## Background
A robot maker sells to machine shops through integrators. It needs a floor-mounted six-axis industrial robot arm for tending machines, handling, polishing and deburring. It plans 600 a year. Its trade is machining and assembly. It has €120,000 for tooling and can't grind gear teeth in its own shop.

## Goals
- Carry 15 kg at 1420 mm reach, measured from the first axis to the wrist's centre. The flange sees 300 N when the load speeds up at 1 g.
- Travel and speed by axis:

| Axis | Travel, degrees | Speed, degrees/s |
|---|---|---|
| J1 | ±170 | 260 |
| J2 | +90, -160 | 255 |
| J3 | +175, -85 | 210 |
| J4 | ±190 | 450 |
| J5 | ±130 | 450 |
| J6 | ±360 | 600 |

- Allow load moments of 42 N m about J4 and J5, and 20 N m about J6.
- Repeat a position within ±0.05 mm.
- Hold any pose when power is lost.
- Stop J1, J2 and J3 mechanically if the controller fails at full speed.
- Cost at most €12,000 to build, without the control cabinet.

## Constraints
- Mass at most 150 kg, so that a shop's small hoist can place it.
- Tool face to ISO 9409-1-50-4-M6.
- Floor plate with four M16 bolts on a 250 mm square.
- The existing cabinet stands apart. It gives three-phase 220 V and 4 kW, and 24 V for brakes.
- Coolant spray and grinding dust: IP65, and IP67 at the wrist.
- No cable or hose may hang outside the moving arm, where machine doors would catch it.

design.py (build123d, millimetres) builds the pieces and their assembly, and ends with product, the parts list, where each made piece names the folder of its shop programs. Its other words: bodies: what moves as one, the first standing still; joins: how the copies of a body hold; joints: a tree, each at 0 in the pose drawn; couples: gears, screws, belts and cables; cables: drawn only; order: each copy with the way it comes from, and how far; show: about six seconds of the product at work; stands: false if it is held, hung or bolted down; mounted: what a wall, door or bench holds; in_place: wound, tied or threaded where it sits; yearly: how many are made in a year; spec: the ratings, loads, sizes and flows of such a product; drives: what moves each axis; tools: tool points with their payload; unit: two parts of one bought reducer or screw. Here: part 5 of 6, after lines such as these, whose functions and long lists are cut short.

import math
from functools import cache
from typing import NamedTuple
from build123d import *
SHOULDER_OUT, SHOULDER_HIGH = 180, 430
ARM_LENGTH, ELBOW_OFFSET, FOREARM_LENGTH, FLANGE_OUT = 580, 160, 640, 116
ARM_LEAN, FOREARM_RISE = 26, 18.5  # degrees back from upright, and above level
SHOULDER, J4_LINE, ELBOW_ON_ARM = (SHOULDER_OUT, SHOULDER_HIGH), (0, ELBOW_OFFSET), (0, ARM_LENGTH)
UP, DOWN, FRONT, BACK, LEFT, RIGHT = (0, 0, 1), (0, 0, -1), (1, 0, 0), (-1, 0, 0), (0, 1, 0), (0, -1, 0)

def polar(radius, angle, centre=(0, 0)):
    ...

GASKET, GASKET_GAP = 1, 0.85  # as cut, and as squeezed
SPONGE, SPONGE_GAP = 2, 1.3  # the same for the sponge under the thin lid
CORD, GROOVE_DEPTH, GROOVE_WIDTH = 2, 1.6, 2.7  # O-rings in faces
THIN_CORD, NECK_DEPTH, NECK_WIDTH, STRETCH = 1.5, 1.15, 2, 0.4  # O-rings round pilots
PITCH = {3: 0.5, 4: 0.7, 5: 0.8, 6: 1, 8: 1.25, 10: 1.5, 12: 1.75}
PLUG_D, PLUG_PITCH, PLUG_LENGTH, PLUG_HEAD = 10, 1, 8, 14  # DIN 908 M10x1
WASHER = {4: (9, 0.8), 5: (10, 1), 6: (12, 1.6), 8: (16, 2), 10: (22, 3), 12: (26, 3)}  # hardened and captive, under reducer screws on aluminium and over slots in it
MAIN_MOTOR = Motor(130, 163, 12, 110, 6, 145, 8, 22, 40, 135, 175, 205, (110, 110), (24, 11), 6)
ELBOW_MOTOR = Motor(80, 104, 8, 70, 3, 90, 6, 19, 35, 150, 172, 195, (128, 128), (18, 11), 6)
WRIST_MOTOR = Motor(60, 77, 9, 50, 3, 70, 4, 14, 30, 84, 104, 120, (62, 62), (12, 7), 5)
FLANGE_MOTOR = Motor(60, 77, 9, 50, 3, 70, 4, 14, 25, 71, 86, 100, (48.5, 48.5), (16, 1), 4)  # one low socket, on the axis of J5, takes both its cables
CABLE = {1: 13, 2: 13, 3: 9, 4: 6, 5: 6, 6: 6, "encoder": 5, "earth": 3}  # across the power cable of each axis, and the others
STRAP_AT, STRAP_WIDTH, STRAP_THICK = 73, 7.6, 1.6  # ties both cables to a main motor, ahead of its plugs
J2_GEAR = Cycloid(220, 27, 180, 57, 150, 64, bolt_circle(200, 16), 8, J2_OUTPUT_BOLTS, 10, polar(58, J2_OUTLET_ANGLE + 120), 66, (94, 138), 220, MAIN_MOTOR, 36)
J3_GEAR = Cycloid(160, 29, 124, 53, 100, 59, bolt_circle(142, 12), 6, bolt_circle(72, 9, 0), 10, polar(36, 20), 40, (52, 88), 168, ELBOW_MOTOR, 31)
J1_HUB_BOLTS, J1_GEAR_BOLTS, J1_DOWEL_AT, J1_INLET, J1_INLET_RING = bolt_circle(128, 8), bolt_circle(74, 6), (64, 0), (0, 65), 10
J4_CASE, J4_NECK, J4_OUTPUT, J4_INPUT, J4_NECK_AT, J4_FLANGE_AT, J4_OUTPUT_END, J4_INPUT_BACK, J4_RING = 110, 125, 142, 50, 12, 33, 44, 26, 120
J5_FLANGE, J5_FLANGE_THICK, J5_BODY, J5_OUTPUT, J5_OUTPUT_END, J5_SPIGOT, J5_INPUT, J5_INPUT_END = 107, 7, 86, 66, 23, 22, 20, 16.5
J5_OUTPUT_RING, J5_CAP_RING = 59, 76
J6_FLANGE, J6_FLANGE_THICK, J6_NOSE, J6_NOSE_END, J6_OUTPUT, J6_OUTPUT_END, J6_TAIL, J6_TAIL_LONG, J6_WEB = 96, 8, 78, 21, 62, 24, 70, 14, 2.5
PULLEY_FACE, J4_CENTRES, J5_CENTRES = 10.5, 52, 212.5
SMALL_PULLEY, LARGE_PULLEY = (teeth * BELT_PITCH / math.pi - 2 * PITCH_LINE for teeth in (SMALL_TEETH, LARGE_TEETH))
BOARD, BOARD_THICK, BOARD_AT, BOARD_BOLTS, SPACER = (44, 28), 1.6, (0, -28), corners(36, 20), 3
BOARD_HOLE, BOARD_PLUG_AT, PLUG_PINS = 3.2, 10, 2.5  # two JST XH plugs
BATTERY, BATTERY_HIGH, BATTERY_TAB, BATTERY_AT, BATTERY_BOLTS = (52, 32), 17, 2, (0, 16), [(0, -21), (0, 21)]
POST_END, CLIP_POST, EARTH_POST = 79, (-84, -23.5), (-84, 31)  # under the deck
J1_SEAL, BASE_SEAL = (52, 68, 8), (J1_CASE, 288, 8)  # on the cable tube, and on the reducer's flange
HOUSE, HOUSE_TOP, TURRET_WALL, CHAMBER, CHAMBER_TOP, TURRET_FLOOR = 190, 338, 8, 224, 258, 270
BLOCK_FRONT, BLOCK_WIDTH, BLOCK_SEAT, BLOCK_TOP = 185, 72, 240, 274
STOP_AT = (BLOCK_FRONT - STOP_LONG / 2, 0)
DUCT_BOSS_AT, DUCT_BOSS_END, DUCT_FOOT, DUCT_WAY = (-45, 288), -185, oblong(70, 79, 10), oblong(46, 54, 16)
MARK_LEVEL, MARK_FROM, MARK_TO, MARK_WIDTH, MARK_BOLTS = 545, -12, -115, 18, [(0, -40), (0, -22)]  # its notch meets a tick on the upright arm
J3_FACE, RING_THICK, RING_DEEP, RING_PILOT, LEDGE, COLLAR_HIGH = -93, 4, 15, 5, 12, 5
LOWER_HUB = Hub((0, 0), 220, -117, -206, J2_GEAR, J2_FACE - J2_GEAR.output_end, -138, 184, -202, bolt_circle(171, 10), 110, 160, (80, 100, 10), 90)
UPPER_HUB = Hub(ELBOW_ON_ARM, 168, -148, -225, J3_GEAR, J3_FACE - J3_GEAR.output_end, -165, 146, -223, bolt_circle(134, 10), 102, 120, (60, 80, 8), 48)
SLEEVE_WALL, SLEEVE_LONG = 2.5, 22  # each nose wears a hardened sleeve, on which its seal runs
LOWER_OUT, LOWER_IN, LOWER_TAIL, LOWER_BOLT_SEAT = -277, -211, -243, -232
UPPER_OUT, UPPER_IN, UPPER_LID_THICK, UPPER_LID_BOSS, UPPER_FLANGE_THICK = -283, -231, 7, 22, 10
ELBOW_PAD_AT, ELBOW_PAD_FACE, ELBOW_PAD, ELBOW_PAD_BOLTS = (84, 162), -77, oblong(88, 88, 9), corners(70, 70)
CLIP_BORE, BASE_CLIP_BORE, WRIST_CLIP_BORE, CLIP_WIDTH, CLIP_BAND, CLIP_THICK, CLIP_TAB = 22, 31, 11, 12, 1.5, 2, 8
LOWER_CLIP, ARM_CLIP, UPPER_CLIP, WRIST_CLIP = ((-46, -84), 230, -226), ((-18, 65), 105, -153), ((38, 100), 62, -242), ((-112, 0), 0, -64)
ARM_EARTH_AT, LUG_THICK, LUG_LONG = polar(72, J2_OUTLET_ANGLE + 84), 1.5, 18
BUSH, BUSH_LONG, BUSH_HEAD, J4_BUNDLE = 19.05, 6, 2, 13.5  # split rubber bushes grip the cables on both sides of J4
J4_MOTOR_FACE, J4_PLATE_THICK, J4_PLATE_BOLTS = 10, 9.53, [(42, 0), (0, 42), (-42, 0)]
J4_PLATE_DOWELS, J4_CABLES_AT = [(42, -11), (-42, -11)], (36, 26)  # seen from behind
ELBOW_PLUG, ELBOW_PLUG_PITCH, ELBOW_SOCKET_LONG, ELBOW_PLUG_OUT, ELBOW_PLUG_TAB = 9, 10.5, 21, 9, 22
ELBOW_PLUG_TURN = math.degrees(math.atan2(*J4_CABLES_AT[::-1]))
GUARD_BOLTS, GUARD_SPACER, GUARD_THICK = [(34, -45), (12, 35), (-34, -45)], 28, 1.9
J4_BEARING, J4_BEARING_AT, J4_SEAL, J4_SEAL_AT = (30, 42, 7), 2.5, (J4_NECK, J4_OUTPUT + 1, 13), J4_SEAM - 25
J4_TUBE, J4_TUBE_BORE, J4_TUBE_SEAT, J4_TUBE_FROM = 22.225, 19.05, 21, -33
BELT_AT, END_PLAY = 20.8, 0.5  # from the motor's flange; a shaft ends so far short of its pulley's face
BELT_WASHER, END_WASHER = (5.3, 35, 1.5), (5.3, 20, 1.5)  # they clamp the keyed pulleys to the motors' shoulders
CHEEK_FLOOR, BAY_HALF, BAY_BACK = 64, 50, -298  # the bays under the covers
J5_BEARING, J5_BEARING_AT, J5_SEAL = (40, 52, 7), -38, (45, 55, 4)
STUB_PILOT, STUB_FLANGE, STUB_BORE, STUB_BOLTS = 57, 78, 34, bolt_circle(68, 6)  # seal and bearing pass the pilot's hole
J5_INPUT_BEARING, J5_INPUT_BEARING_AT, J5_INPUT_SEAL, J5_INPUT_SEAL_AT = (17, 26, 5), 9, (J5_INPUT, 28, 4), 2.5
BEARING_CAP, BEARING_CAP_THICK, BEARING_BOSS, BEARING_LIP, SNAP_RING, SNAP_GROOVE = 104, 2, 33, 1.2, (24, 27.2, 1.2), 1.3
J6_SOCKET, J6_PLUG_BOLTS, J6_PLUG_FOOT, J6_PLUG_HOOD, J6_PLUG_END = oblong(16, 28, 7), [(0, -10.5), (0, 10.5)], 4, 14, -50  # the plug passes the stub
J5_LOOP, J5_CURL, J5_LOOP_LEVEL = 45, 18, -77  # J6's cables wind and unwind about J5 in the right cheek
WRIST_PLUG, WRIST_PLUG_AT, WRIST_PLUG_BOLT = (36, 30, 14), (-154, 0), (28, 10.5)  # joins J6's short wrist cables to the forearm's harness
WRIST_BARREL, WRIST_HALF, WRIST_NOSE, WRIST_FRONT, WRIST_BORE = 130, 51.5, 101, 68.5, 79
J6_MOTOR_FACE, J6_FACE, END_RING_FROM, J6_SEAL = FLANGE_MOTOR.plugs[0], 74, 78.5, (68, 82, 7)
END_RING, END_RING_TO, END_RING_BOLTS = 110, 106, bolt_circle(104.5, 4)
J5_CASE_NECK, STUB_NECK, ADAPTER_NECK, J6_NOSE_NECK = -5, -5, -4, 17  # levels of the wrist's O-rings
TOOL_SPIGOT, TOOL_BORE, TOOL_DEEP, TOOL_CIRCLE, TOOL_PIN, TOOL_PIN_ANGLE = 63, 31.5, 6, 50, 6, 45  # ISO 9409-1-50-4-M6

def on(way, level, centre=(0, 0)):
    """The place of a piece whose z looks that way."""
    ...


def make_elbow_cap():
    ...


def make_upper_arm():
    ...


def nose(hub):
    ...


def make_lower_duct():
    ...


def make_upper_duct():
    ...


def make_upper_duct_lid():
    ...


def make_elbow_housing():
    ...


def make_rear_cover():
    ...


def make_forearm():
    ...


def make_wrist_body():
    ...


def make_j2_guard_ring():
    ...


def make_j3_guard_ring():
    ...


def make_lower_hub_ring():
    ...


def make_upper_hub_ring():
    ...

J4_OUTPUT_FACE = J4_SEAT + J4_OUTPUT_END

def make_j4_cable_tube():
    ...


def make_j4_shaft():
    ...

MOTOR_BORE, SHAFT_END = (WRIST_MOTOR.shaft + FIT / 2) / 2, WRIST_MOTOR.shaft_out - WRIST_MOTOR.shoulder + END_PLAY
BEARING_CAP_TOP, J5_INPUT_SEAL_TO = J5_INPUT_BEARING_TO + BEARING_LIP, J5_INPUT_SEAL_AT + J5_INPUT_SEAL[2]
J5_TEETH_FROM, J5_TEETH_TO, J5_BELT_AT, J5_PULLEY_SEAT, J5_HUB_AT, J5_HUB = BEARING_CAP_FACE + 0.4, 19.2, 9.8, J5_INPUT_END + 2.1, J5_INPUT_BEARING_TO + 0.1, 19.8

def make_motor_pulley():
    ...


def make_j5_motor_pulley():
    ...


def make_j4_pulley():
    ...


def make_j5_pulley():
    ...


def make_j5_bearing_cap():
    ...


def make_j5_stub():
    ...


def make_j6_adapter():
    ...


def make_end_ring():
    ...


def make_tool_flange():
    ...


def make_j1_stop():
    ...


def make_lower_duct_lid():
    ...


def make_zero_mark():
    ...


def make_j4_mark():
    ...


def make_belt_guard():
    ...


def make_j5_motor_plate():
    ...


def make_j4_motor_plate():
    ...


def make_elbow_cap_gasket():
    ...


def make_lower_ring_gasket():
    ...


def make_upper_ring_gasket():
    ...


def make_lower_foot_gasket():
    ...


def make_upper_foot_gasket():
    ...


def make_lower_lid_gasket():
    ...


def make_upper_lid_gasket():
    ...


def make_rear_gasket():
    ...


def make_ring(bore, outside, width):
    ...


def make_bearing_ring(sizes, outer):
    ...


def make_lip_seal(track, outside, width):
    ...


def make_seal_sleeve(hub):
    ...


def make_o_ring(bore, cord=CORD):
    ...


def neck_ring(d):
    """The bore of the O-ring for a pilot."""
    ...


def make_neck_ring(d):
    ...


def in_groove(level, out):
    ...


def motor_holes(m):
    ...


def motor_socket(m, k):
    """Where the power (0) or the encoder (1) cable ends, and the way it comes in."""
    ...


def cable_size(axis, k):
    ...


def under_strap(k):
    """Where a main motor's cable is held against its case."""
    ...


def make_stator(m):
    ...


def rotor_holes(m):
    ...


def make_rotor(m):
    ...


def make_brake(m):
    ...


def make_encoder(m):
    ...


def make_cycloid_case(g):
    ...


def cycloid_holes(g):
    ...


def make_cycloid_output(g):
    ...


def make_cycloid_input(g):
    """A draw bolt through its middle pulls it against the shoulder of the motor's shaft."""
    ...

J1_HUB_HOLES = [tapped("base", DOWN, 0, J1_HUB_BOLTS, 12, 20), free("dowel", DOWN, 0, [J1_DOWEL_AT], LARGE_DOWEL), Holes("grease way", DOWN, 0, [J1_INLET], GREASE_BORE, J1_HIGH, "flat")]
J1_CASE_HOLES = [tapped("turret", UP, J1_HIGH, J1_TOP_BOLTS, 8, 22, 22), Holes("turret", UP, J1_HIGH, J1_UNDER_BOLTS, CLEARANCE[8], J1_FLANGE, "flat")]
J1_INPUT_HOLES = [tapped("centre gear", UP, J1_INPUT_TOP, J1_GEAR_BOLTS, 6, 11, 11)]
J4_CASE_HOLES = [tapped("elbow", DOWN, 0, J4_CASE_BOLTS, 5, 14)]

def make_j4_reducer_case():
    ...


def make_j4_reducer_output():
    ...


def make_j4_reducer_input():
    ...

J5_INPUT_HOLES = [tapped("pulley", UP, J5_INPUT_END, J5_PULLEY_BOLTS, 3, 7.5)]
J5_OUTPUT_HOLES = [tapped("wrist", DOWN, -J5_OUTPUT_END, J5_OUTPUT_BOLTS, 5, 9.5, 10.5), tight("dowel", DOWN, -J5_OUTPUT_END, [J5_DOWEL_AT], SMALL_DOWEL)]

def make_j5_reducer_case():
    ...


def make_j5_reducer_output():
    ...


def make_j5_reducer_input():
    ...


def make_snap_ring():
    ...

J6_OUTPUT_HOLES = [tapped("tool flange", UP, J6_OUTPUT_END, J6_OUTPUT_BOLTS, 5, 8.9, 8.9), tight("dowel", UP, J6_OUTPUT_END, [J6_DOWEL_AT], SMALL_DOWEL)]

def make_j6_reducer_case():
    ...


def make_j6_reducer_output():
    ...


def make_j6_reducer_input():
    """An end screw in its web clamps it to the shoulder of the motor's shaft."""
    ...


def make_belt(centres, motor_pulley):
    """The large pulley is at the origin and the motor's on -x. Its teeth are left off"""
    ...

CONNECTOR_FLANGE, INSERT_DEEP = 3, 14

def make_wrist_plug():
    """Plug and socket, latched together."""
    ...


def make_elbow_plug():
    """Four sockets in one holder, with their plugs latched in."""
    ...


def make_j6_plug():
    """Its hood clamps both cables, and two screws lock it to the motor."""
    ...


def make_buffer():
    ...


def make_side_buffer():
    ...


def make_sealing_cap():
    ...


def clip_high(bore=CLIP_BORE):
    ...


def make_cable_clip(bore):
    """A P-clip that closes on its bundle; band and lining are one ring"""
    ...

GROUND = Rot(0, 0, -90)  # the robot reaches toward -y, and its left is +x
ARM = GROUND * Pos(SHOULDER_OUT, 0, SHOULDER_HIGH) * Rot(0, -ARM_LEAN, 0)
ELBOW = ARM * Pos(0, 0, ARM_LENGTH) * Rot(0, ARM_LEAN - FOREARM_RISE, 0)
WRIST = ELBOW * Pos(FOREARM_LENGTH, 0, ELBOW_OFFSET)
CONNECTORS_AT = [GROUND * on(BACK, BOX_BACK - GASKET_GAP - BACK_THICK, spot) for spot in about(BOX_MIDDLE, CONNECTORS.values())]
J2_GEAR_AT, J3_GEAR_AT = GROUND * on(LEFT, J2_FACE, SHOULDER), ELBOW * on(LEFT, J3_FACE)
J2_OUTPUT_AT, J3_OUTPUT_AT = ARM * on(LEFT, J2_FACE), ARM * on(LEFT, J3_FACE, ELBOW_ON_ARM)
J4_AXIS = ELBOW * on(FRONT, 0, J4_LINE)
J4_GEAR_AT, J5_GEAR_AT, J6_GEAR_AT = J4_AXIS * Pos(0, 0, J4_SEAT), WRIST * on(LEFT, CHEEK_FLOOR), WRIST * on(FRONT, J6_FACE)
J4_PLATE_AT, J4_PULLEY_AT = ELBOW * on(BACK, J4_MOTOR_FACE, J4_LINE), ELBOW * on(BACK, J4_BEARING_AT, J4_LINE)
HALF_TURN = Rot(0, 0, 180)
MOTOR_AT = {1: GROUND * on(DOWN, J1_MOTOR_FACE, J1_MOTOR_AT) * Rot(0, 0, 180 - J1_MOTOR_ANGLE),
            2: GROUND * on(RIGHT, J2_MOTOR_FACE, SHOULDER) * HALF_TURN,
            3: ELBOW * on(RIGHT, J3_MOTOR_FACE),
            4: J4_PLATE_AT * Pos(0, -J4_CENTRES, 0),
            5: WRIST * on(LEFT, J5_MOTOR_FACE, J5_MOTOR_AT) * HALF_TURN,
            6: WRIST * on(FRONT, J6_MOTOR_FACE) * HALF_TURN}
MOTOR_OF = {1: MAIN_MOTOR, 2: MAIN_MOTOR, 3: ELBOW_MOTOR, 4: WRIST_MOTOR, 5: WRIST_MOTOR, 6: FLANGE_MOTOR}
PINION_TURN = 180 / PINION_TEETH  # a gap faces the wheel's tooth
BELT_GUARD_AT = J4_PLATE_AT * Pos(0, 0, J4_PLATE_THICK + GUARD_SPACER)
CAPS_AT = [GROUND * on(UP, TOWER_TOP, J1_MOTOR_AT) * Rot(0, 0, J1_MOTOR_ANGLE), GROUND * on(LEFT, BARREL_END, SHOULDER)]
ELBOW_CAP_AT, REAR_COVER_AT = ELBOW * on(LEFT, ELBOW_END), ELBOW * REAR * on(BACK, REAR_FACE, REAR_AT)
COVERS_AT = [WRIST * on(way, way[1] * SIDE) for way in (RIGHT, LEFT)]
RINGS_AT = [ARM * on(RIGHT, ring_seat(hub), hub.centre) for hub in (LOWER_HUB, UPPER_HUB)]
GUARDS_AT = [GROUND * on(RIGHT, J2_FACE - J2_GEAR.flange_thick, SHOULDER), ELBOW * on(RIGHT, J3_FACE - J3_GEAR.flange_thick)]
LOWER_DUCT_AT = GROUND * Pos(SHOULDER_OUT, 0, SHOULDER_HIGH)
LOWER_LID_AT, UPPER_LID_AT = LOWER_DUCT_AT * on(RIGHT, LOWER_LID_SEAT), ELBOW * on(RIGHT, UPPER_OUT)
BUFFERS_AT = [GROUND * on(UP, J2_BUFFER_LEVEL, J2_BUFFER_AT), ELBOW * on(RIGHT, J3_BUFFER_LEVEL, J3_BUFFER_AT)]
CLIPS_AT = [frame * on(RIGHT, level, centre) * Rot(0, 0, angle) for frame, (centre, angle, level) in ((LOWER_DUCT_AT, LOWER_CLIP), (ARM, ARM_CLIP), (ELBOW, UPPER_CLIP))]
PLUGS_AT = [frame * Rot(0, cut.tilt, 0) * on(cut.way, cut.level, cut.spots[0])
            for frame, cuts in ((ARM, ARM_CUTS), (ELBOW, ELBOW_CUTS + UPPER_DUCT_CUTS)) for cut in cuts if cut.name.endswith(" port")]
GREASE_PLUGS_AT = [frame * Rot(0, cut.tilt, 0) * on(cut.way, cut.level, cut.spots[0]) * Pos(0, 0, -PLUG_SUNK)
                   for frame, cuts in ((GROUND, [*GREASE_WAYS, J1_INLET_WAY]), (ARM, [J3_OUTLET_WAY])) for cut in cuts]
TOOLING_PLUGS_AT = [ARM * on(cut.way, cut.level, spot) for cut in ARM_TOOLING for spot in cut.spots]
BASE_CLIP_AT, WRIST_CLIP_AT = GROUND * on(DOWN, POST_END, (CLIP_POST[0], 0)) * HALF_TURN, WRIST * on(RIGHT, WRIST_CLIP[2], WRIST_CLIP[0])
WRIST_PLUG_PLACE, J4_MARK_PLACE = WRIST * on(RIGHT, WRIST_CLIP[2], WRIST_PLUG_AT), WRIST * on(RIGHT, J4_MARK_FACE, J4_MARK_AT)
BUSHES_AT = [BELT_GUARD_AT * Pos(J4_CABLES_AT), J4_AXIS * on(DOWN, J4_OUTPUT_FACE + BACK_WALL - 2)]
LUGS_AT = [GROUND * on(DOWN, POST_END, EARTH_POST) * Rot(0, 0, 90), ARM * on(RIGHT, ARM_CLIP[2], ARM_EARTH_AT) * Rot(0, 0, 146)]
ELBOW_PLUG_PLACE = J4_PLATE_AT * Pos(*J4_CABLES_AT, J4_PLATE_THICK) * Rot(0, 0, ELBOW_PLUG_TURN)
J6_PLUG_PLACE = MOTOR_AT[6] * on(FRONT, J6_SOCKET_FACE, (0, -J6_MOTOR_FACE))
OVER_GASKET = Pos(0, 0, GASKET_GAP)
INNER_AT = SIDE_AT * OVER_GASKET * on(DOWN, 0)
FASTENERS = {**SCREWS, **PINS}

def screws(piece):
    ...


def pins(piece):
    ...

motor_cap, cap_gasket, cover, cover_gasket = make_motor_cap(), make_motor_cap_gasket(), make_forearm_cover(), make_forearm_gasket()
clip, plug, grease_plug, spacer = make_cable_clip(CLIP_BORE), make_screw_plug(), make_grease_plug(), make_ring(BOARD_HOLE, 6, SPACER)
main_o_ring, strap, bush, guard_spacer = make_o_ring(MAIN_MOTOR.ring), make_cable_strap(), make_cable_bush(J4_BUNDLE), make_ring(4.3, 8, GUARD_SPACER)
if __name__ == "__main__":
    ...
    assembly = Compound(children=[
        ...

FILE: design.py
        GROUND * on(DOWN, CHAMBER_TOP + J1_SEAL[2]) * make_lip_seal(*J1_SEAL),  # J1 lip seal-1
        GROUND * on(UP, BLOCK_SEAT, STOP_AT) * make_j1_stop(),  # J1 stop-1
        GROUND * on(UP, MARK_LEVEL, (SHOULDER_OUT, 0)) * make_zero_mark(),  # Zero mark-1
        *[MOTOR_AT[k] * make_stator(MAIN_MOTOR) for k in (1, 2)],  # Main motor stator
        MOTOR_AT[1] * Rot(0, 0, -PINION_TURN) * make_rotor(MAIN_MOTOR),  # Main motor rotor-1
        MOTOR_AT[2] * make_rotor(MAIN_MOTOR),  # Main motor rotor-2
        *[MOTOR_AT[k] * make_brake(MAIN_MOTOR) for k in (1, 2)],  # Main motor brake
        *[MOTOR_AT[k] * make_encoder(MAIN_MOTOR) for k in (1, 2)],  # Main motor encoder
        *[MOTOR_AT[k] * in_groove(0, 1) * main_o_ring for k in (1, 2)],  # Main motor O-ring
        *[MOTOR_AT[k] * Pos(0, 0, -STRAP_AT) * strap for k in (1, 2)],  # Cable strap
        *[place * cap_gasket for place in CAPS_AT],  # Motor cap gasket
        *[place * OVER_GASKET * motor_cap for place in CAPS_AT],  # Motor cap
        J2_GEAR_AT * make_cycloid_case(J2_GEAR),  # J2 reducer case-1
        J2_OUTPUT_AT * make_cycloid_output(J2_GEAR),  # J2 reducer output-1
        J2_GEAR_AT * HALF_TURN * make_cycloid_input(J2_GEAR),  # J2 reducer input-1
        J2_GEAR_AT * in_groove(0, 1) * make_o_ring(J2_GEAR.body + 2),  # J2 case O-ring-1
        J2_OUTPUT_AT * in_groove(-J2_GEAR.output_end, -1) * make_o_ring(J2_GEAR.rings[0]),  # J2 grease O-ring-1
        J2_OUTPUT_AT * in_groove(-J2_GEAR.output_end, -1) * make_o_ring(J2_GEAR.rings[1]),  # J2 output O-ring-1
        GUARDS_AT[0] * make_j2_guard_ring(),  # J2 guard ring-1
        GROUND * on(RIGHT, DUCT_BOSS_END, DUCT_BOSS_AT) * make_lower_foot_gasket(),  # Lower foot gasket-1
        LOWER_DUCT_AT * make_lower_duct(),  # Lower duct-1
        LOWER_DUCT_AT * on(LEFT, LOWER_IN + 2) * make_seal_sleeve(LOWER_HUB),  # Lower seal sleeve-1
        LOWER_LID_AT * Pos(0, 0, -SPONGE_GAP) * make_lower_lid_gasket(),  # Lower lid gasket-1
        LOWER_LID_AT * make_lower_duct_lid(),  # Lower duct lid-1
        ARM * make_upper_arm(),  # Upper arm-1
        RINGS_AT[0] * make_lower_ring_gasket(),  # Lower ring gasket-1
        RINGS_AT[0] * OVER_GASKET * make_lower_hub_ring(),  # Lower hub ring-1
        RINGS_AT[0] * Pos(0, 0, GASKET_GAP + RING_THICK - RING_DEEP) * make_lip_seal(*LOWER_HUB.seal),  # Lower duct seal-1
        RINGS_AT[1] * make_upper_ring_gasket(),  # Upper ring gasket-1
        RINGS_AT[1] * OVER_GASKET * make_upper_hub_ring(),  # Upper hub ring-1
        RINGS_AT[1] * Pos(0, 0, GASKET_GAP + RING_THICK - RING_DEEP) * make_lip_seal(*UPPER_HUB.seal),  # Upper duct seal-1
        ELBOW * make_elbow_housing(),  # Elbow housing-1
        J3_GEAR_AT * make_cycloid_case(J3_GEAR),  # J3 reducer case-1
        J3_OUTPUT_AT * make_cycloid_output(J3_GEAR),  # J3 reducer output-1
        J3_GEAR_AT * make_cycloid_input(J3_GEAR),  # J3 reducer input-1
        J3_GEAR_AT * in_groove(0, 1) * make_o_ring(J3_GEAR.body + 2),  # J3 case O-ring-1
        J3_OUTPUT_AT * in_groove(-J3_GEAR.output_end, -1) * make_o_ring(J3_GEAR.rings[0]),  # J3 grease O-ring-1
        J3_OUTPUT_AT * in_groove(-J3_GEAR.output_end, -1) * make_o_ring(J3_GEAR.rings[1]),  # J3 output O-ring-1
        GUARDS_AT[1] * make_j3_guard_ring(),  # J3 guard ring-1
        MOTOR_AT[3] * make_stator(ELBOW_MOTOR),  # Elbow motor stator-1
        MOTOR_AT[3] * make_rotor(ELBOW_MOTOR),  # Elbow motor rotor-1
        MOTOR_AT[3] * make_brake(ELBOW_MOTOR),  # Elbow motor brake-1
        MOTOR_AT[3] * make_encoder(ELBOW_MOTOR),  # Elbow motor encoder-1
        MOTOR_AT[3] * in_groove(0, 1) * make_o_ring(ELBOW_MOTOR.ring),  # Elbow motor O-ring-1
        ELBOW_CAP_AT * make_elbow_cap_gasket(),  # Elbow cap gasket-1
        ELBOW_CAP_AT * OVER_GASKET * make_elbow_cap(),  # Elbow cap-1
        REAR_COVER_AT * make_rear_gasket(),  # Rear gasket-1
        REAR_COVER_AT * OVER_GASKET * make_rear_cover(),  # Rear cover-1
        ELBOW * on(RIGHT, ELBOW_PAD_FACE, ELBOW_PAD_AT) * make_upper_foot_gasket(),  # Upper foot gasket-1
        ELBOW * make_upper_duct(),  # Upper duct-1
        ELBOW * on(LEFT, UPPER_IN + 2) * make_seal_sleeve(UPPER_HUB),  # Upper seal sleeve-1
        UPPER_LID_AT * make_upper_lid_gasket(),  # Upper lid gasket-1
        UPPER_LID_AT * OVER_GASKET * make_upper_duct_lid(),  # Upper duct lid-1
        *[MOTOR_AT[k] * make_stator(WRIST_MOTOR) for k in (4, 5)],  # Wrist motor stator
        *[MOTOR_AT[k] * make_rotor(WRIST_MOTOR) for k in (4, 5)],  # Wrist motor rotor
        *[MOTOR_AT[k] * make_brake(WRIST_MOTOR) for k in (4, 5)],  # Wrist motor brake
        *[MOTOR_AT[k] * make_encoder(WRIST_MOTOR) for k in (4, 5)],  # Wrist motor encoder
        MOTOR_AT[4] * Pos(0, 0, WRIST_MOTOR.shoulder) * make_motor_pulley(),  # Motor pulley-1

        MOTOR_AT[5] * Pos(0, 0, WRIST_MOTOR.shoulder) * make_j5_motor_pulley(),  # J5 motor pulley-1
        MOTOR_AT[4] * Pos(0, 0, WRIST_MOTOR.shoulder + SHAFT_END) * make_ring(*BELT_WASHER),  # Belt washer-1
        MOTOR_AT[5] * Pos(0, 0, WRIST_MOTOR.shoulder + SHAFT_END) * make_ring(*END_WASHER),  # End washer-1
        J4_PLATE_AT * make_j4_motor_plate(),  # J4 motor plate-1
        J4_PULLEY_AT * make_j4_pulley(),  # J4 pulley-1
        J4_PLATE_AT * Pos(0, 0, BELT_AT) * Rot(0, 0, 90) * make_belt(J4_CENTRES, SMALL_PULLEY),  # J4 belt-1
        *[J4_PLATE_AT * Pos(*spot, J4_PLATE_THICK) * guard_spacer for spot in GUARD_BOLTS],  # Guard spacer
        BELT_GUARD_AT * make_belt_guard(),  # Belt guard-1
        ELBOW_PLUG_PLACE * make_elbow_plug(),  # Elbow plug-1
        *[place * bush for place in BUSHES_AT],  # J4 cable bush
        J4_AXIS * Pos(0, 0, J4_BEARING_AT) * make_bearing_ring(J4_BEARING, True),  # J4 bearing outer-1
        J4_AXIS * Pos(0, 0, J4_BEARING_AT) * make_bearing_ring(J4_BEARING, False),  # J4 bearing inner-1
        J4_AXIS * make_j4_shaft(),  # J4 shaft-1
        J4_GEAR_AT * make_j4_reducer_case(),  # J4 reducer case-1
        J4_GEAR_AT * make_j4_reducer_output(),  # J4 reducer output-1
        J4_GEAR_AT * make_j4_reducer_input(),  # J4 reducer input-1
        J4_GEAR_AT * in_groove(J4_OUTPUT_END, 1) * make_o_ring(J4_RING),  # J4 output O-ring-1
        ELBOW * on(BACK, J4_SEAL_AT + J4_SEAL[2], J4_LINE) * make_lip_seal(*J4_SEAL),  # J4 lip seal-1
        J4_AXIS * Pos(0, 0, J4_OUTPUT_FACE) * make_j4_cable_tube(),  # J4 cable tube-1
        WRIST * make_forearm(),  # Forearm-1
        J4_MARK_PLACE * make_j4_mark(),  # J4 mark-1
        *[place * cover_gasket for place in COVERS_AT],  # Forearm gasket
        *[place * OVER_GASKET * cover for place in COVERS_AT],  # Forearm cover
        MOTOR_AT[5] * make_j5_motor_plate(),  # J5 motor plate-1
        J5_GEAR_AT * Pos(0, 0, J5_BELT_AT) * make_belt(J5_CENTRES, LARGE_PULLEY),  # J5 belt-1
        J5_GEAR_AT * make_j5_pulley(),  # J5 pulley-1
        J5_GEAR_AT * make_j5_bearing_cap(),  # J5 bearing cap-1
        J5_GEAR_AT * Pos(0, 0, J5_INPUT_BEARING_AT) * make_bearing_ring(J5_INPUT_BEARING, True),  # J5 input bearing outer-1
        J5_GEAR_AT * Pos(0, 0, J5_INPUT_BEARING_AT) * make_bearing_ring(J5_INPUT_BEARING, False),  # J5 input bearing inner-1
        J5_GEAR_AT * make_j5_reducer_case(),  # J5 reducer case-1
        J5_GEAR_AT * make_j5_reducer_output(),  # J5 reducer output-1
        J5_GEAR_AT * make_j5_reducer_input(),  # J5 reducer input-1
        J5_GEAR_AT * in_groove(-J5_OUTPUT_END, -1) * make_o_ring(J5_OUTPUT_RING),  # J5 output O-ring-1
        J5_GEAR_AT * in_groove(J5_FLANGE_THICK, 1) * make_o_ring(J5_CAP_RING),  # J5 cap O-ring-1
        J5_GEAR_AT * on(DOWN, J5_INPUT_SEAL_TO) * make_lip_seal(*J5_INPUT_SEAL),  # J5 input seal-1
        J5_GEAR_AT * Pos(0, 0, J5_INPUT_BEARING_AT - SNAP_RING[2]) * make_snap_ring(),  # Snap ring-1
        J5_GEAR_AT * Pos(0, 0, J5_CASE_NECK) * make_neck_ring(J5_BODY),  # J5 case O-ring-1
        WRIST * on(RIGHT, -CHEEK_FLOOR) * make_j5_stub(),  # J5 stub-1
        WRIST * on(RIGHT, -CHEEK_FLOOR - STUB_NECK) * make_neck_ring(STUB_PILOT),  # Stub O-ring-1
        WRIST_CLIP_AT * make_cable_clip(WRIST_CLIP_BORE),  # Wrist clip-1
        WRIST_PLUG_PLACE * make_wrist_plug(),  # Wrist plug-1
        WRIST * on(RIGHT, J5_BEARING_AT) * make_bearing_ring(J5_BEARING, True),  # J5 bearing outer-1
        WRIST * on(RIGHT, J5_BEARING_AT) * make_bearing_ring(J5_BEARING, False),  # J5 bearing inner-1
        WRIST * on(LEFT, -WRIST_HALF + 0.5) * make_lip_seal(*J5_SEAL),  # J5 lip seal-1
        WRIST * make_wrist_body(),  # Wrist body-1
        J6_PLUG_PLACE * make_j6_plug(),  # J6 plug-1
        MOTOR_AT[6] * in_groove(0, 1) * make_o_ring(FLANGE_MOTOR.ring),  # Flange motor O-ring-1
        MOTOR_AT[6] * make_stator(FLANGE_MOTOR),  # Flange motor stator-1
        MOTOR_AT[6] * make_rotor(FLANGE_MOTOR),  # Flange motor rotor-1
        MOTOR_AT[6] * make_brake(FLANGE_MOTOR),  # Flange motor brake-1
        MOTOR_AT[6] * make_encoder(FLANGE_MOTOR),  # Flange motor encoder-1
        WRIST * on(FRONT, WRIST_FRONT) * make_j6_adapter(),  # J6 adapter-1
        WRIST * on(FRONT, WRIST_FRONT + ADAPTER_NECK) * make_neck_ring(WRIST_BORE),  # Adapter O-ring-1
        J6_GEAR_AT * make_j6_reducer_case(),  # J6 reducer case-1
        J6_GEAR_AT * make_j6_reducer_output(),  # J6 reducer output-1
        J6_GEAR_AT * HALF_TURN * make_j6_reducer_input(),  # J6 reducer input-1
        J6_GEAR_AT * in_groove(0, -1) * make_o_ring(78),  # J6 case O-ring-1
        J6_GEAR_AT * Pos(0, 0, J6_NOSE_NECK) * make_neck_ring(J6_NOSE),  # End ring O-ring-1
        WRIST * on(FRONT, END_RING_FROM) * make_end_ring(),  # End ring-1
        WRIST * on(BACK, END_RING_TO) * make_lip_seal(*J6_SEAL),  # J6 lip seal-1
        WRIST * on(FRONT, FLANGE_OUT) * make_tool_flange(),  # Tool flange-1
        WRIST * on(FRONT, FLANGE_OUT - TOOL_DEEP) * make_sealing_cap(),  # Sealing cap-1
        BUFFERS_AT[0] * make_buffer(),  # Buffer-1
        BUFFERS_AT[1] * make_side_buffer(),  # Side buffer-1
        *[place * clip for place in CLIPS_AT],  # Cable clip
        *[place * plug for place in PLUGS_AT],  # Screw plug
        *[place * grease_plug for place in GREASE_PLUGS_AT + TOOLING_PLUGS_AT],  # Grease plug
        *screws("Set screw M4x10"),  # Set screw M4x10
        *screws("Cap screw M3x10"),  # Cap screw M3x10
        *screws("Cap screw M3x30"),  # Cap screw M3x30
        *screws("Cap screw M4x8"),  # Cap screw M4x8
        *screws("Cap screw M4x10"),  # Cap screw M4x10
        *screws("Cap screw M4x12"),  # Cap screw M4x12
        *screws("Cap screw M4x14"),  # Cap screw M4x14
        *screws("Cap screw M4x16"),  # Cap screw M4x16
        *screws("Cap screw M4x20"),  # Cap screw M4x20
        *screws("Cap screw M4x25"),  # Cap screw M4x25
        *screws("Cap screw M4x40"),  # Cap screw M4x40
        *screws("Cap screw M5x12"),  # Cap screw M5x12
        *screws("Cap screw M5x16"),  # Cap screw M5x16
        *screws("Cap screw M5x20"),  # Cap screw M5x20
        *screws("Cap screw M5x60"),  # Cap screw M5x60
        *screws("Cap screw M6x16"),  # Cap screw M6x16
        *screws("Cap screw M6x20"),  # Cap screw M6x20
        *screws("Cap screw M6x55"),  # Cap screw M6x55
        *screws("Cap screw M6x60"),  # Cap screw M6x60
        *screws("Cap screw M8x20"),  # Cap screw M8x20
        *screws("Cap screw M8x25"),  # Cap screw M8x25
        *screws("Cap screw M8x40"),  # Cap screw M8x40
        *screws("Cap screw M8x80"),  # Cap screw M8x80
        *screws("Cap screw M10x45"),  # Cap screw M10x45
        *screws("Washer screw M4x18"),  # Washer screw M4x18
        *screws("Washer screw M5x14"),  # Washer screw M5x14
        *screws("Washer screw M5x25"),  # Washer screw M5x25
        *screws("Washer screw M6x55"),  # Washer screw M6x55
        *screws("Washer screw M8x45"),  # Washer screw M8x45
        *screws("Washer screw M8x60"),  # Washer screw M8x60
        *screws("Washer screw M10x35"),  # Washer screw M10x35
        *screws("Washer screw M10x40"),  # Washer screw M10x40
        *screws("Washer screw M12x40"),  # Washer screw M12x40
        *screws("Button screw M3x6"),  # Button screw M3x6
        *screws("Button screw M3x8"),  # Button screw M3x8
        *screws("Button screw M4x10"),  # Button screw M4x10
        *screws("Button screw M4x14"),  # Button screw M4x14
        *screws("Button screw M5x10"),  # Button screw M5x10
        *screws("Button screw M5x16"),  # Button screw M5x16
        *pins("Diamond pin 4x10"),  # Diamond pin 4x10
        *pins("Diamond pin 5x14"),  # Diamond pin 5x14
        *pins("Diamond pin 8x16"),  # Diamond pin 8x16
        *pins("Dowel pin 5x14"),  # Dowel pin 5x14
        *pins("Dowel pin 16x32"),  # Dowel pin 16x32
        *pins("Dowel pin 25x80"),  # Dowel pin 25x80
    ])


# ================================================================ the harness
def spot(frame, at):
    return [round(c, 2) for c in (frame * Pos(at)).position]


def heading(frame, way):
    return [round(c, 4) for c in ((frame * Pos(way)).position - frame.position).normalized()]


def lane(route, offset=(0, 0)):
    """One cable of a bundle: it keeps its place beside the bundle's middle line, without twisting."""
    points, side = [], None
    for body, frame, at, way in route:
        ahead = Vector(heading(frame, way))
        if side is None:
            side = ahead.cross(Vector(heading(frame, UP if abs(way[2]) < 0.9 else LEFT))).normalized()
        else:
            side = (side - (before + ahead) * (side.dot(ahead) / (1 + before.dot(ahead)))).normalized()
        before = ahead
        points.append([body, [round(c, 2) for c in Vector(spot(frame, at)) + side * offset[0] + side.cross(ahead) * offset[1]], heading(frame, way)])
    return points


def via(body, frame, *points):
    return [(body, frame, at, way) for at, way in points]


def clip_point(clip, way, bore=CLIP_BORE):
    (x, z), _, level = clip
    return (x, level - clip_high(bore), z), way


RISER_LEVEL = POST_END - clip_high(BASE_CLIP_BORE)
RISER = [*via("base", GROUND, ((-125, 4, 65), (1, -0.25, -0.2)), ((CLIP_POST[0], 0, RISER_LEVEL), FRONT), ((-54, 0, RISER_LEVEL), FRONT), ((0, 0, 112), UP)), *via("turret", GROUND, ((0, 0, 264), UP))]
# Where the base clip packs each axis's power and encoder cable, and the earth lead
PACKED = {1: ((-6, -6.1), (-12.6, 0)), 2: ((6.9, -5.1), (12.4, 2)), 3: ((-3.3, 10.1), (8.9, 8.9)), 4: ((4, 11.4), (-9.9, 7.8)), 5: ((-6.7, 3.3), (-1.4, 1.6)), 6: ((2.5, 5.4), (7.9, 4)),
          "earth": (12, 6.2)}
TO_ELBOW = [
    *via("turret", GROUND, ((-16, -32, 299), (-0.45, -0.89, 0)), ((-45, -110, 290), RIGHT), ((-53, -196, 288), RIGHT)),
    *via("turret", LOWER_DUCT_AT, ((-200, -226.5, -142), FRONT), ((-115, -234, -129), (1, -0.1, 0.35)), clip_point(LOWER_CLIP, (0.64, 0, 0.77)),
         ((-17, -246, -31), (0.48, 0, 0.88)), ((0, -212, 0), LEFT)),
    *via("upper arm", ARM, ((0, -197, 0), LEFT), ((-9, -165.7, 32), (-0.26, 0, 0.97)), clip_point(ARM_CLIP, (-0.26, 0, 0.97)), ((12, -166, 220), UP), ((0, -187, 430), UP), ((0, -188, 548), UP),
         ((0, -218, ARM_LENGTH), RIGHT)),
    *via("elbow", ELBOW, ((0, -226, 0), RIGHT), ((9, -257, 31), (0.28, 0, 0.96)), clip_point(UPPER_CLIP, (0.47, 0, 0.88)), ((64, -254, 137), (0.65, 0, 0.76)),
         ((86, -220, 162), LEFT), ((85, -84, 162), LEFT))]
GUARD_Y, GUARD_Z = -J4_CABLES_AT[0], ELBOW_OFFSET + J4_CABLES_AT[1]
PLUG_BACK = J4_MOTOR_FACE - J4_PLATE_THICK
TO_ELBOW_PLUG = via("elbow", ELBOW, ((PLUG_BACK + ELBOW_SOCKET_LONG, GUARD_Y, GUARD_Z), BACK))
FROM_ELBOW_PLUG = via("elbow", ELBOW, ((PLUG_BACK - ELBOW_PLUG_OUT, GUARD_Y, GUARD_Z), BACK))
TO_FOREARM = [*via("elbow", ELBOW, ((PLUG_BACK - GUARD_SPACER + BUSH_HEAD, GUARD_Y, GUARD_Z), BACK), ((J4_TUBE_FROM, GUARD_Y, GUARD_Z), BACK),
                   ((J4_TUBE_FROM - 22.5, GUARD_Y / 2, (GUARD_Z + ELBOW_OFFSET) / 2), (0, -GUARD_Y, ELBOW_OFFSET - GUARD_Z)), ((J4_TUBE_FROM, 0, ELBOW_OFFSET), FRONT)),
              *via("forearm", WRIST, ((-410, 0, 0), FRONT))]
PLUG_LEVEL = WRIST_CLIP[2] - clip_high(WRIST_CLIP_BORE)
TO_WRIST_PLUG = via("forearm", WRIST, ((-335, -14, 0), (1, -0.35, 0)), ((-284, -50, 0), (0.6, -0.8, 0)), ((-246, -77, 0), FRONT), ((-205, -77, 0), FRONT),
                    ((WRIST_PLUG_AT[0] - WRIST_PLUG[0] / 2, PLUG_LEVEL, 0), FRONT))
# From the wrist clip they go three quarters round J5, one over the other like a clock spring, and curl in to the plug on its axis. That is
# 400 of free cable, which takes the wrist's 130 degrees by winding and unwinding, and would twist only 325 degrees a metre if it didn't.
CURL_ANGLE = math.degrees(math.asin(J5_CURL / (J5_LOOP - J5_CURL)))
CURL_X, CURL_Z = polar(J5_CURL, CURL_ANGLE - 90, (J5_CURL - J5_LOOP, 0))
TO_WRIST = [*via("forearm", WRIST, ((WRIST_PLUG_AT[0] + WRIST_PLUG[0] / 2, PLUG_LEVEL, 0), FRONT), ((WRIST_CLIP[0][0] + CLIP_WIDTH / 2, PLUG_LEVEL, 0), FRONT),
                 ((-54, -75, -23), (1, -0.1, -0.8)), ((0, J5_LOOP_LEVEL, -J5_LOOP), FRONT), ((J5_LOOP, J5_LOOP_LEVEL, 0), UP), ((0, J5_LOOP_LEVEL, J5_LOOP), BACK),
                 ((-J5_LOOP, J5_LOOP_LEVEL, 0), DOWN)),
            *via("wrist", WRIST, ((J5_CURL - J5_LOOP, J5_LOOP_LEVEL, -J5_CURL), FRONT), ((CURL_X, J5_LOOP_LEVEL, CURL_Z), (-CURL_X, 0, -CURL_Z)),
                 ((0, J5_LOOP_LEVEL + math.hypot(CURL_X, CURL_Z), 0), LEFT), ((0, J6_PLUG_END, 0), LEFT))]


def from_base(route, packed, offset):
    """A cable lies packed as far as the base clip, and then takes its place in the loose bundle."""
    return lane(route, packed)[:3] + lane(route, offset)[3:]


def jacket(axis, k, points):
    return {"d": cable_size(axis, k), "finish": "green rubber" if k else "orange rubber", "through": points}


def side_by_side(k):
    """J6's two cables, as they fill the wrist clip."""
    return 0, (WRIST_CLIP_BORE - cable_size(6, k)) / 2 * (1 - 2 * k)


def in_elbow_plug(axis, k, radius=ELBOW_PLUG_PITCH / math.sqrt(2)):
    """The place of a cable of J5 or J6 among the four."""
    return polar(radius, 135 - ELBOW_PLUG_TURN + 90 * (2 * (axis - 5) + k))


def motor_cable(axis, k):
    """From the power (0) or signal (1) connector to that axis's motor, or for J5 and J6 to the elbow plug."""
    carrier, n, side = "turret" if axis < 3 else "elbow", 2 * (axis - 3) + k, 1 - 2 * k
    pin = via("base", CONNECTORS_AT[k], ((8 if axis % 2 else -8, 18 * ((axis + 1) // 2 - 2), -INSERT_DEEP), DOWN))
    if axis < 3:
        run = from_base(RISER, PACKED[axis][k], polar(17, {1: (245, 165), 2: (300, 345)}[axis][k]))
    else:
        run = from_base(RISER + TO_ELBOW, PACKED[axis][k], polar(7.5 if n else 0, 360 * n / 7))
    if axis == 2:
        run += lane(via("turret", GROUND, ((56, 4 - 6 * side, 306), FRONT), ((115, 4 - 6 * side, 370), (-0.3, 0, 1))))
    if axis < 3:
        run += lane(via(carrier, MOTOR_AT[axis], under_strap(k)))
    if axis == 3:
        run += lane(via("elbow", ELBOW, ((84 + 6 * side, -51, 128), DOWN), ((72 + 6 * side, -40, 78), (-0.3, 0.3, -1)), ((53, -4, 11 * side + 3), (-0.1, 1, -0.3))))
    if axis == 4:
        run += lane(via("elbow", ELBOW, ((66, -50, 158 + 3 * side), (-0.9, 0.35, -0.3)), ((45 - 5 * side, -40, 131 + 6 * side), DOWN)))
    end = lane(TO_ELBOW_PLUG, in_elbow_plug(axis, k)) if axis > 4 else lane(via(carrier, MOTOR_AT[axis], motor_socket(MOTOR_OF[axis], k)))
    return jacket(axis, k, lane(pin) + run + end)


def forearm_cable(axis, k):
    """From the elbow plug through J4 to the J5 motor, or for J6 to the wrist plug."""
    run = lane(FROM_ELBOW_PLUG, in_elbow_plug(axis, k)) + lane(TO_FOREARM, in_elbow_plug(axis, k, (J4_BUNDLE - cable_size(axis, k)) / 2 - 0.1))
    if axis == 6:
        return jacket(axis, k, run + lane(TO_WRIST_PLUG, side_by_side(k)))
    return jacket(axis, k, run + lane(via("forearm", WRIST, ((-278, 12, 16 * k - 8), FRONT))) + lane(via("forearm", MOTOR_AT[axis], motor_socket(WRIST_MOTOR, k))))


def wrist_cable(k):
    """J6's power (0) or encoder (1) cable, from the wrist plug across J5 to the plug on its motor."""
    return jacket(6, k, lane(TO_WRIST, side_by_side(k)[::-1]))


def battery_leads(pole):
    """Plus (-1) or minus (1), from the battery to the board, and from there to the signal connector, with a loop that lets the side plate come off."""
    into, out = ((BOARD_AT[0] + side * BOARD_PLUG_AT + pole * PLUG_PINS / 2, BOARD_AT[1], SPACER + BOARD_THICK + 7) for side in (-1, 1))
    routes = [via("base", INNER_AT, ((pole * (BATTERY[0] / 2 - 5), BATTERY_AT[1] - BATTERY[1] / 2, 13), RIGHT), ((into[0] + 2 * pole, BOARD_AT[1] + 9, 24), (-pole / 2, -1, 0)), (into, DOWN)),
              [*via("base", INNER_AT, (out, UP), ((out[0], -26, 50), UP), ((out[0] - 14, -22, 64), BACK), ((out[0] - 28, -18, 56), DOWN)),
               *via("base", CONNECTORS_AT[1], ((2 * pole, 27, -INSERT_DEEP), UP))]]
    return [{"d": 1.5, "finish": "black rubber" if pole > 0 else "red rubber", "through": lane(route)} for route in routes]


def earth_lead(k):
    """From the power connector to the base (0), or to the upper arm (1), which has no motor to earth it."""
    pin = via("base", CONNECTORS_AT[0], ((16 * k - 8, -40, -INSERT_DEEP), DOWN))
    run = from_base(RISER + TO_ELBOW[:9], PACKED["earth"], polar(9.5, 180 / 7)) if k else []
    lug = via("upper arm" if k else "base", LUGS_AT[k], ((0, LUG_LONG, 2.6), RIGHT))
    return {"d": CABLE["earth"], "finish": "#9ac400 rubber", "through": lane(pin) + run + lane(lug)}


# ================================================================ the product
def made(material, finish, *names):
    return {name: {"folder": name.lower().replace(" ", "_"), "material": material, "finish": finish} for name in names}


def bought(what, finish, grams=None, cuts=(), **more):
    threads = [t for cut in cuts for t in cut.threads()]
    return {"bought": what, "finish": finish, **({"grams": grams} if grams else {}), **({"threads": threads} if threads else {}), **more}


def servo(name, what, m, brake, grams):
    what = f"AC servo motor {what}, 220 V, with 24 V holding brake of {brake} N m, absolute encoder, thermistor, shaft seal, key and {'one low keyed socket' if m is FLANGE_MOTOR else 'keyed angled plugs'}"
    return {f"{name} stator": bought(what, "black paint", round(0.55 * grams), motor_holes(m), material="aluminium"),
            f"{name} rotor": bought(what, "steel", round(0.24 * grams), rotor_holes(m), material="steel"),
            f"{name} brake": bought(what, "dark grey paint", round(0.17 * grams), material="steel"),
            f"{name} encoder": bought(what, "#b02020 plastic", round(0.04 * grams), material="PBT-GF30")}


def reducer(axis, what, *parts):
    return {f"{axis} reducer {part}": bought(what, finish, grams, cuts, material="steel") for part, finish, grams, cuts in parts}


def bought_screw(s):
    if s.kind != "washer":
        return {"bought": f"{s.kind} M{s.size}x{s.length}", "finish": "zinc steel" if s.size > 3 else "blackened steel"}
    d, thick = WASHER[s.size]
    return bought(f"socket cap screw M{s.size}x{s.length} 12.9, zinc flake, with captive hardened washer {d} x {thick}", "zinc steel", material="steel",
                  threads=[{"male": True, "d": s.size, "pitch": PITCH[s.size], "from": [0, 0, 0], "to": [0, 0, thick - s.length]}])


def bought_pin(p):
    if not p.pilot:
        return {"bought": f"ISO2338 {p.dowel.d}x{p.length}", "finish": "steel"}
    return bought(f"diamond locating pin {p.dowel.d} x {p.length}, hardened and ground, shank m6, head g6", "steel", material="steel")


def named(*sets):
    """The copies' names of these sets of screws or dowels."""
    names, count = {}, {}
    for key, s in FASTENERS.items():
        first = count.get(s.piece, 0)
        count[s.piece] = first + len(s.spots)
        names[key] = [f"{s.piece}-{first + k + 1}" for k in range(len(s.spots))]
    return [name for key in sets for name in names[key]]


def ones(*names):
    return [name if name[-1].isdigit() and "-" in name[-3:] else name + "-1" for name in names]


def motor_parts(axis, *parts):
    name, copy = {1: ("Main", 1), 2: ("Main", 2), 3: ("Elbow", 1), 4: ("Wrist", 1), 5: ("Wrist", 2), 6: ("Flange", 1)}[axis]
    return [f"{name} motor {part}-{copy}" for part in parts or ("stator", "rotor", "brake", "encoder")]


def fixed(axis):
    return motor_parts(axis, "stator", "brake", "encoder")


def gearing(axis):
    return ones(*(f"J{axis} reducer {part}" for part in (("hub", "case", "input") if axis == 1 else ("case", "output", "input"))))


def put(names, frame=None, way=UP, travel=40):
    names = [names] if isinstance(names, str) else names
    step = {"put": [name if name[0] == "@" else ones(name)[0] for name in names]}
    return {**step, "from": heading(frame, way), "travel": travel} if frame else step


def put_along(name, frame, *legs):
    """Round a corner: each leg of its way out is a distance and a direction."""
    return {**put(name), "path": [[round(far * c, 2) for c in heading(frame, way)] for far, way in legs]}


def drive_in(*sets, travel=0):
    return [{"put": named(key), "from": heading(FASTENERS[key].frame, FASTENERS[key].way), "travel": travel or FASTENERS[key].length + 4} for key in sets]


def group(name, *steps):
    return {"group": name, "steps": list(steps)}


def close_with(place, gasket_name, cover_name, screw_set, travel=40):
    return [put(gasket_name, place, UP, travel), put(cover_name, place, UP, travel), *drive_in(screw_set, travel=travel + 40)]


def hinge(name, parent, child, frame, way, limits=None):
    return {"name": name, "type": "hinge", "on": parent, "moves": child, "at": spot(frame, (0, 0, 0)), "axis": heading(frame, way), **({"range": limits} if limits else {})}


O_RINGS = {"J1 hub": 150, "J1 bore": 64, "J1 inlet": J1_INLET_RING, "J1 case": 238, "Main motor": MAIN_MOTOR.ring, "J2 case": J2_GEAR.body + 2, "J2 grease": J2_GEAR.rings[0], "J2 output": J2_GEAR.rings[1], "J3 case": J3_GEAR.body + 2,
           "J3 grease": J3_GEAR.rings[0], "J3 output": J3_GEAR.rings[1], "Elbow motor": ELBOW_MOTOR.ring, "J4 output": J4_RING, "J5 output": J5_OUTPUT_RING,
           "J5 cap": J5_CAP_RING, "J6 case": 78, "Flange motor": FLANGE_MOTOR.ring}
NECK_RINGS = {"J5 case": J5_BODY, "Stub": STUB_PILOT, "Adapter": WRIST_BORE, "End ring": J6_NOSE}
SEALS = {"Base seal": BASE_SEAL, "J1 lip seal": J1_SEAL, "Lower duct seal": LOWER_HUB.seal, "Upper duct seal": UPPER_HUB.seal,
         "J4 lip seal": J4_SEAL, "J5 input seal": J5_INPUT_SEAL, "J5 lip seal": J5_SEAL, "J6 lip seal": J6_SEAL}
GASKETS = [name + " gasket" for name in ("Bottom", "Connector", "Side", "Motor cap", "Elbow cap", "Lower ring", "Upper ring", "Lower foot", "Upper foot", "Upper lid", "Rear", "Forearm")]
PLUG_THREAD = [{"male": True, "d": PLUG_D, "pitch": PLUG_PITCH, "from": [0, 0, 0], "to": [0, 0, -PLUG_LENGTH]}]
WHITE = "#f2f2f0 paint"
TOOLING_PLUGS = [f"Grease plug-{len(GREASE_PLUGS_AT) + k + 1}" for k in range(len(TOOLING_PLUGS_AT))]
GUARD_SPACERS = [f"Guard spacer-{k + 1}" for k in range(len(GUARD_BOLTS))]
BODIES = {
    "base": [],
    "turret": [*ones("Turret", "J1 reducer case", "J1 case O-ring", "J1 lip seal", "J1 stop", "Zero mark", "Main motor O-ring", "Main motor O-ring-2", "Motor cap gasket", "Motor cap gasket-2",
                     "Motor cap", "Motor cap-2", "J2 reducer case", "J2 case O-ring", "J2 guard ring", "Lower foot gasket", "Lower duct", "Lower lid gasket", "Lower duct lid", "Buffer",
                     "Lower seal sleeve", "Cable clip", "Cable strap", "Cable strap-2", "Grease plug", "Grease plug-2"), *fixed(1), *fixed(2)],
    "upper arm": ones("Upper arm", "J2 reducer output", "J2 grease O-ring", "J2 output O-ring", "J3 reducer output", "J3 grease O-ring", "J3 output O-ring", "Lower ring gasket", "Lower hub ring", "Lower duct seal",
                      "Upper ring gasket", "Upper hub ring", "Upper duct seal", "Cable clip-2", "Earth lug-2", "Screw plug", "Grease plug-4", *TOOLING_PLUGS),
    "elbow": [*ones("Elbow housing", "J3 reducer case", "J3 case O-ring", "J3 guard ring", "Elbow motor O-ring", "Elbow cap gasket", "Elbow cap", "Rear gasket", "Rear cover",
                    "Upper foot gasket", "Upper duct", "Upper lid gasket", "Upper duct lid", "J4 motor plate", "J4 belt", "J4 bearing outer", "J4 reducer case", "J4 lip seal", "Side buffer",
                    "Upper seal sleeve", "Elbow plug", "Belt guard", *GUARD_SPACERS, "J4 cable bush", "Cable clip-3", *(f"Screw plug-{k}" for k in range(2, 5))), *fixed(3), *fixed(4)],
    "forearm": [*ones("Forearm", "J4 reducer output", "J4 output O-ring", "J4 cable tube", "Forearm gasket", "Forearm gasket-2", "Forearm cover", "Forearm cover-2", "J5 motor plate",
                      "J5 belt", "J5 reducer case", "J5 case O-ring", "J5 stub", "Stub O-ring", "J5 bearing inner", "Wrist clip", "Wrist plug", "J4 cable bush-2", "J4 mark",
                      "J5 bearing cap", "J5 input bearing outer", "Snap ring", "J5 input seal", "J5 cap O-ring"), *fixed(5)],
    "wrist": [*ones("Wrist body", "J5 reducer output", "J5 output O-ring", "J5 bearing outer", "J5 lip seal", "J6 adapter", "J6 reducer case", "J6 case O-ring",
                    "Adapter O-ring", "End ring", "End ring O-ring", "J6 lip seal", "J6 plug", "Flange motor O-ring"), *fixed(6)],
    "flange": ones("Tool flange", "Sealing cap", "J6 reducer output"),
    "J1 input": ones("J1 reducer input", "J1 centre gear"),
    "J4 input": ones("J4 reducer input", "J4 shaft", "J4 bearing inner", "J4 pulley"),
    "J5 input": ones("J5 reducer input", "J5 pulley", "J5 input bearing inner"),
    **{f"J{axis} rotor": motor_parts(axis, "rotor") + ones(*more) for axis, more in
       {1: ["J1 pinion", "Pinion washer"], 2: ["J2 reducer input"], 3: ["J3 reducer input"], 4: ["Motor pulley", "Belt washer"], 5: ["J5 motor pulley", "End washer"],
        6: ["J6 reducer input"]}.items()},
}
ELBOW_BEND = FOREARM_RISE - ARM_LEAN

product = {
    "name": "Six-axis industrial robot arm, 15 kg, 1420 mm",
    "yearly": 600,
    "pieces": {
        **made("aluminium A356", WHITE, "Base"),

        **made("aluminium A356", WHITE, "Turret", "Motor cap", "Upper arm", "Lower duct", "Upper duct", "Upper duct lid", "Elbow housing", "Elbow cap", "Rear cover", "Forearm", "Forearm cover", "Wrist body"),
        **made("aluminium 6061-T6", WHITE, "J2 guard ring", "J3 guard ring", "Lower hub ring", "Upper hub ring", "J6 adapter", "End ring"),
        **made("aluminium 6061-T6", "aluminium", "Motor pulley", "J5 motor pulley", "J4 pulley", "J5 pulley", "J4 motor plate"),
        **made("aluminium 5052-H32", "aluminium", "Belt guard"),
        **made("aluminium 5052-H32", WHITE, "Lower duct lid", "Connector plate", "Side plate"),
        **made("steel DC01", WHITE, "Bottom plate", "Zero mark", "J4 mark"),
        **made("mild steel S235", "zinc steel", "J5 motor plate"),
        **made("steel C45", WHITE, "J1 stop"),
        **made("steel C45", "blackened steel", "J1 cable tube", "J4 cable tube", "J4 shaft", "J5 stub", "J5 bearing cap", "Tool flange"),
        **made("case-hardening steel 16MnCr5", "steel", "J1 centre gear", "J1 pinion"),
        **made("rubber NBR", "light grey rubber", *GASKETS),
        **made("foam", "light grey rubber", "Lower lid gasket"),  # closed-cell NBR sponge
        **made("FR4", "green plastic", "Battery board"),
        **servo("Main motor", "2.5 kW, 8 N m at 3000 rpm, 24 N m peak, 5000 rpm at most", MAIN_MOTOR, 15, 9200),
        **servo("Elbow motor", "1 kW, 3.2 N m at 3000 rpm, 9.6 N m peak, 5000 rpm at most", ELBOW_MOTOR, 5, 3900),
        **servo("Wrist motor", "400 W, 1.27 N m at 3000 rpm, 3.8 N m peak, 6000 rpm at most, flange tapped M4", WRIST_MOTOR, 1.5, 1600),
        **servo("Flange motor", "200 W, 0.64 N m at 3000 rpm, 1.9 N m peak, 6000 rpm at most", FLANGE_MOTOR, 1.3, 1200),
        **reducer("J1", "hollow cycloidal reducer 272 across, 1:36, 980 N m, with main bearings, seal and ground flange", ("hub", "steel", 8000, J1_HUB_HOLES),
                  ("case", "dark grey paint", 10000, J1_CASE_HOLES), ("input", "steel", 1000, J1_INPUT_HOLES)),
        **reducer("J2", "cycloidal reducer 220 across, 1:115, 784 N m, with main bearings, seal and input gear", ("case", WHITE, 5200, ()), ("output", "steel", 7400, cycloid_holes(J2_GEAR)),
                  ("input", "steel", 350, ())),
        **reducer("J3", "cycloidal reducer 160 across, 1:126, 412 N m, with main bearings, seal and input gear", ("case", WHITE, 3100, ()), ("output", "steel", 3100, cycloid_holes(J3_GEAR)),
                  ("input", "steel", 200, ())),
        **reducer("J4", "hollow strain wave reducer size 32, 1:50, 76 N m, 216 N m peak, with crossed roller bearing for 580 N m, input bearings and seals", ("case", "steel", 1750, J4_CASE_HOLES),
                  ("output", "dark grey paint", 1850, ()), ("input", "steel", 500, ())),
        **reducer("J5", "flat strain wave reducer size 25, 1:80, 44 N m, 96 N m peak, with crossed roller bearing and output seal", ("case", "steel", 600, ()),
                  ("output", "steel", 400, J5_OUTPUT_HOLES), ("input", "steel", 180, J5_INPUT_HOLES)),
        **reducer("J6", "cup strain wave reducer size 20, 1:50, 33 N m, 73 N m peak, with crossed roller bearing, seal and Oldham coupling", ("case", "steel", 500, ()),
                  ("output", "steel", 340, J6_OUTPUT_HOLES), ("input", "steel", 150, ())),
        "J4 belt": bought("toothed belt HTD 230-5M-9", "black rubber", 8, material="rubber"),
        "J5 belt": bought("toothed belt HTD 575-5M-9", "black rubber", 20, material="rubber"),
        **{f"J4 bearing {ring}": bought("ball bearing 6806-2RS, 30 x 42 x 7", "steel", 13, material="steel") for ring in ("inner", "outer")},
        **{f"J5 bearing {ring}": bought("ball bearing 6808-2RS, 40 x 52 x 7", "steel", 17, material="steel") for ring in ("inner", "outer")},
        **{f"J5 input bearing {ring}": bought("ball bearing 6803-2RS, 17 x 26 x 5", "steel", 4, material="steel") for ring in ("inner", "outer")},
        "Snap ring": bought("snap ring for bores SB 26, 1.2 thick", "blackened steel", 1.1, material="spring steel", flexible=True),
        **{f"{name} seal sleeve": bought(f"shaft sleeve {nose(hub):g} x {hub.seal[0]} x {SLEEVE_LONG}, stainless, hardened and ground, with lead-in", "stainless steel", material="stainless steel 420")
           for name, hub in (("Lower", LOWER_HUB), ("Upper", UPPER_HUB))},
        **{name: bought("radial shaft seal with dust lip {} x {} x {}".format(*sizes), "black rubber", round(0.3 * sizes[1]), material="rubber NBR") for name, sizes in SEALS.items()},
        **{name + " O-ring": {"bought": f"ORING {bore}x{CORD}"} for name, bore in O_RINGS.items()},
        **{name + " O-ring": {"bought": f"ORING {neck_ring(d):g}x{THIN_CORD}"} for name, d in NECK_RINGS.items()},
        "Power connector": bought("heavy-duty modular connector size 24 B, 400 V: 6 poles 70 A, 3 poles 40 A, 24 poles 10 A and earth, bulkhead housing with levers and gasket", WHITE, 480,
                                  material="aluminium"),
        "Signal connector": bought("heavy-duty connector size 10 B, 42 poles 10 A 250 V and earth, bulkhead housing with levers and gasket", WHITE, 260, material="aluminium"),
        "Wrist plug": bought("keyed plug and socket, 6 poles 10 A 250 V and 9 signal poles, with latch and screw tab", "black plastic", 18, material="PBT-GF30"),
        "Elbow plug": bought("four keyed, latching plugs 9 x 9 and their sockets, in a holder with screw tab: two of 6 poles 10 A 250 V, two of 9 signal poles", "black plastic", 20,
                             material="PBT-GF30"),
        "J6 plug": bought("keyed motor plug, 6 poles 10 A 250 V and 9 signal poles, with cable clamp", "black plastic", 8, material="PBT-GF30"),
        "Earth lug": bought("ring terminal M4, 2.5 mm2", "brass", 2, material="copper"),
        "Battery pack": bought("lithium thionyl chloride battery pack 3.6 V 5.2 Ah, primary, fused, in a holder", "#3050a0 plastic", 55, material="ABS"),
        "Spacer": bought("nylon spacer 3.2 x 6 x 3", "white plastic", 0.1, material="PA6"),
        "Belt washer": bought("wide washer 5.3 x 35 x 1.5", "zinc steel", 11, material="steel"),
        "End washer": bought("wide washer 5.3 x 20 x 1.5", "zinc steel", 3.4, material="steel"),
        "Guard spacer": bought("aluminium spacer 4.3 x 8 x 28", "aluminium", 2.7, material="aluminium"),
        "Pinion washer": bought("shaft end washer 6.6 x 30 x 3", "blackened steel", 16, material="steel"),
        "Buffer": bought("polyurethane stop buffer 44 x 25 on a steel base", WHITE, 90, material="steel"),
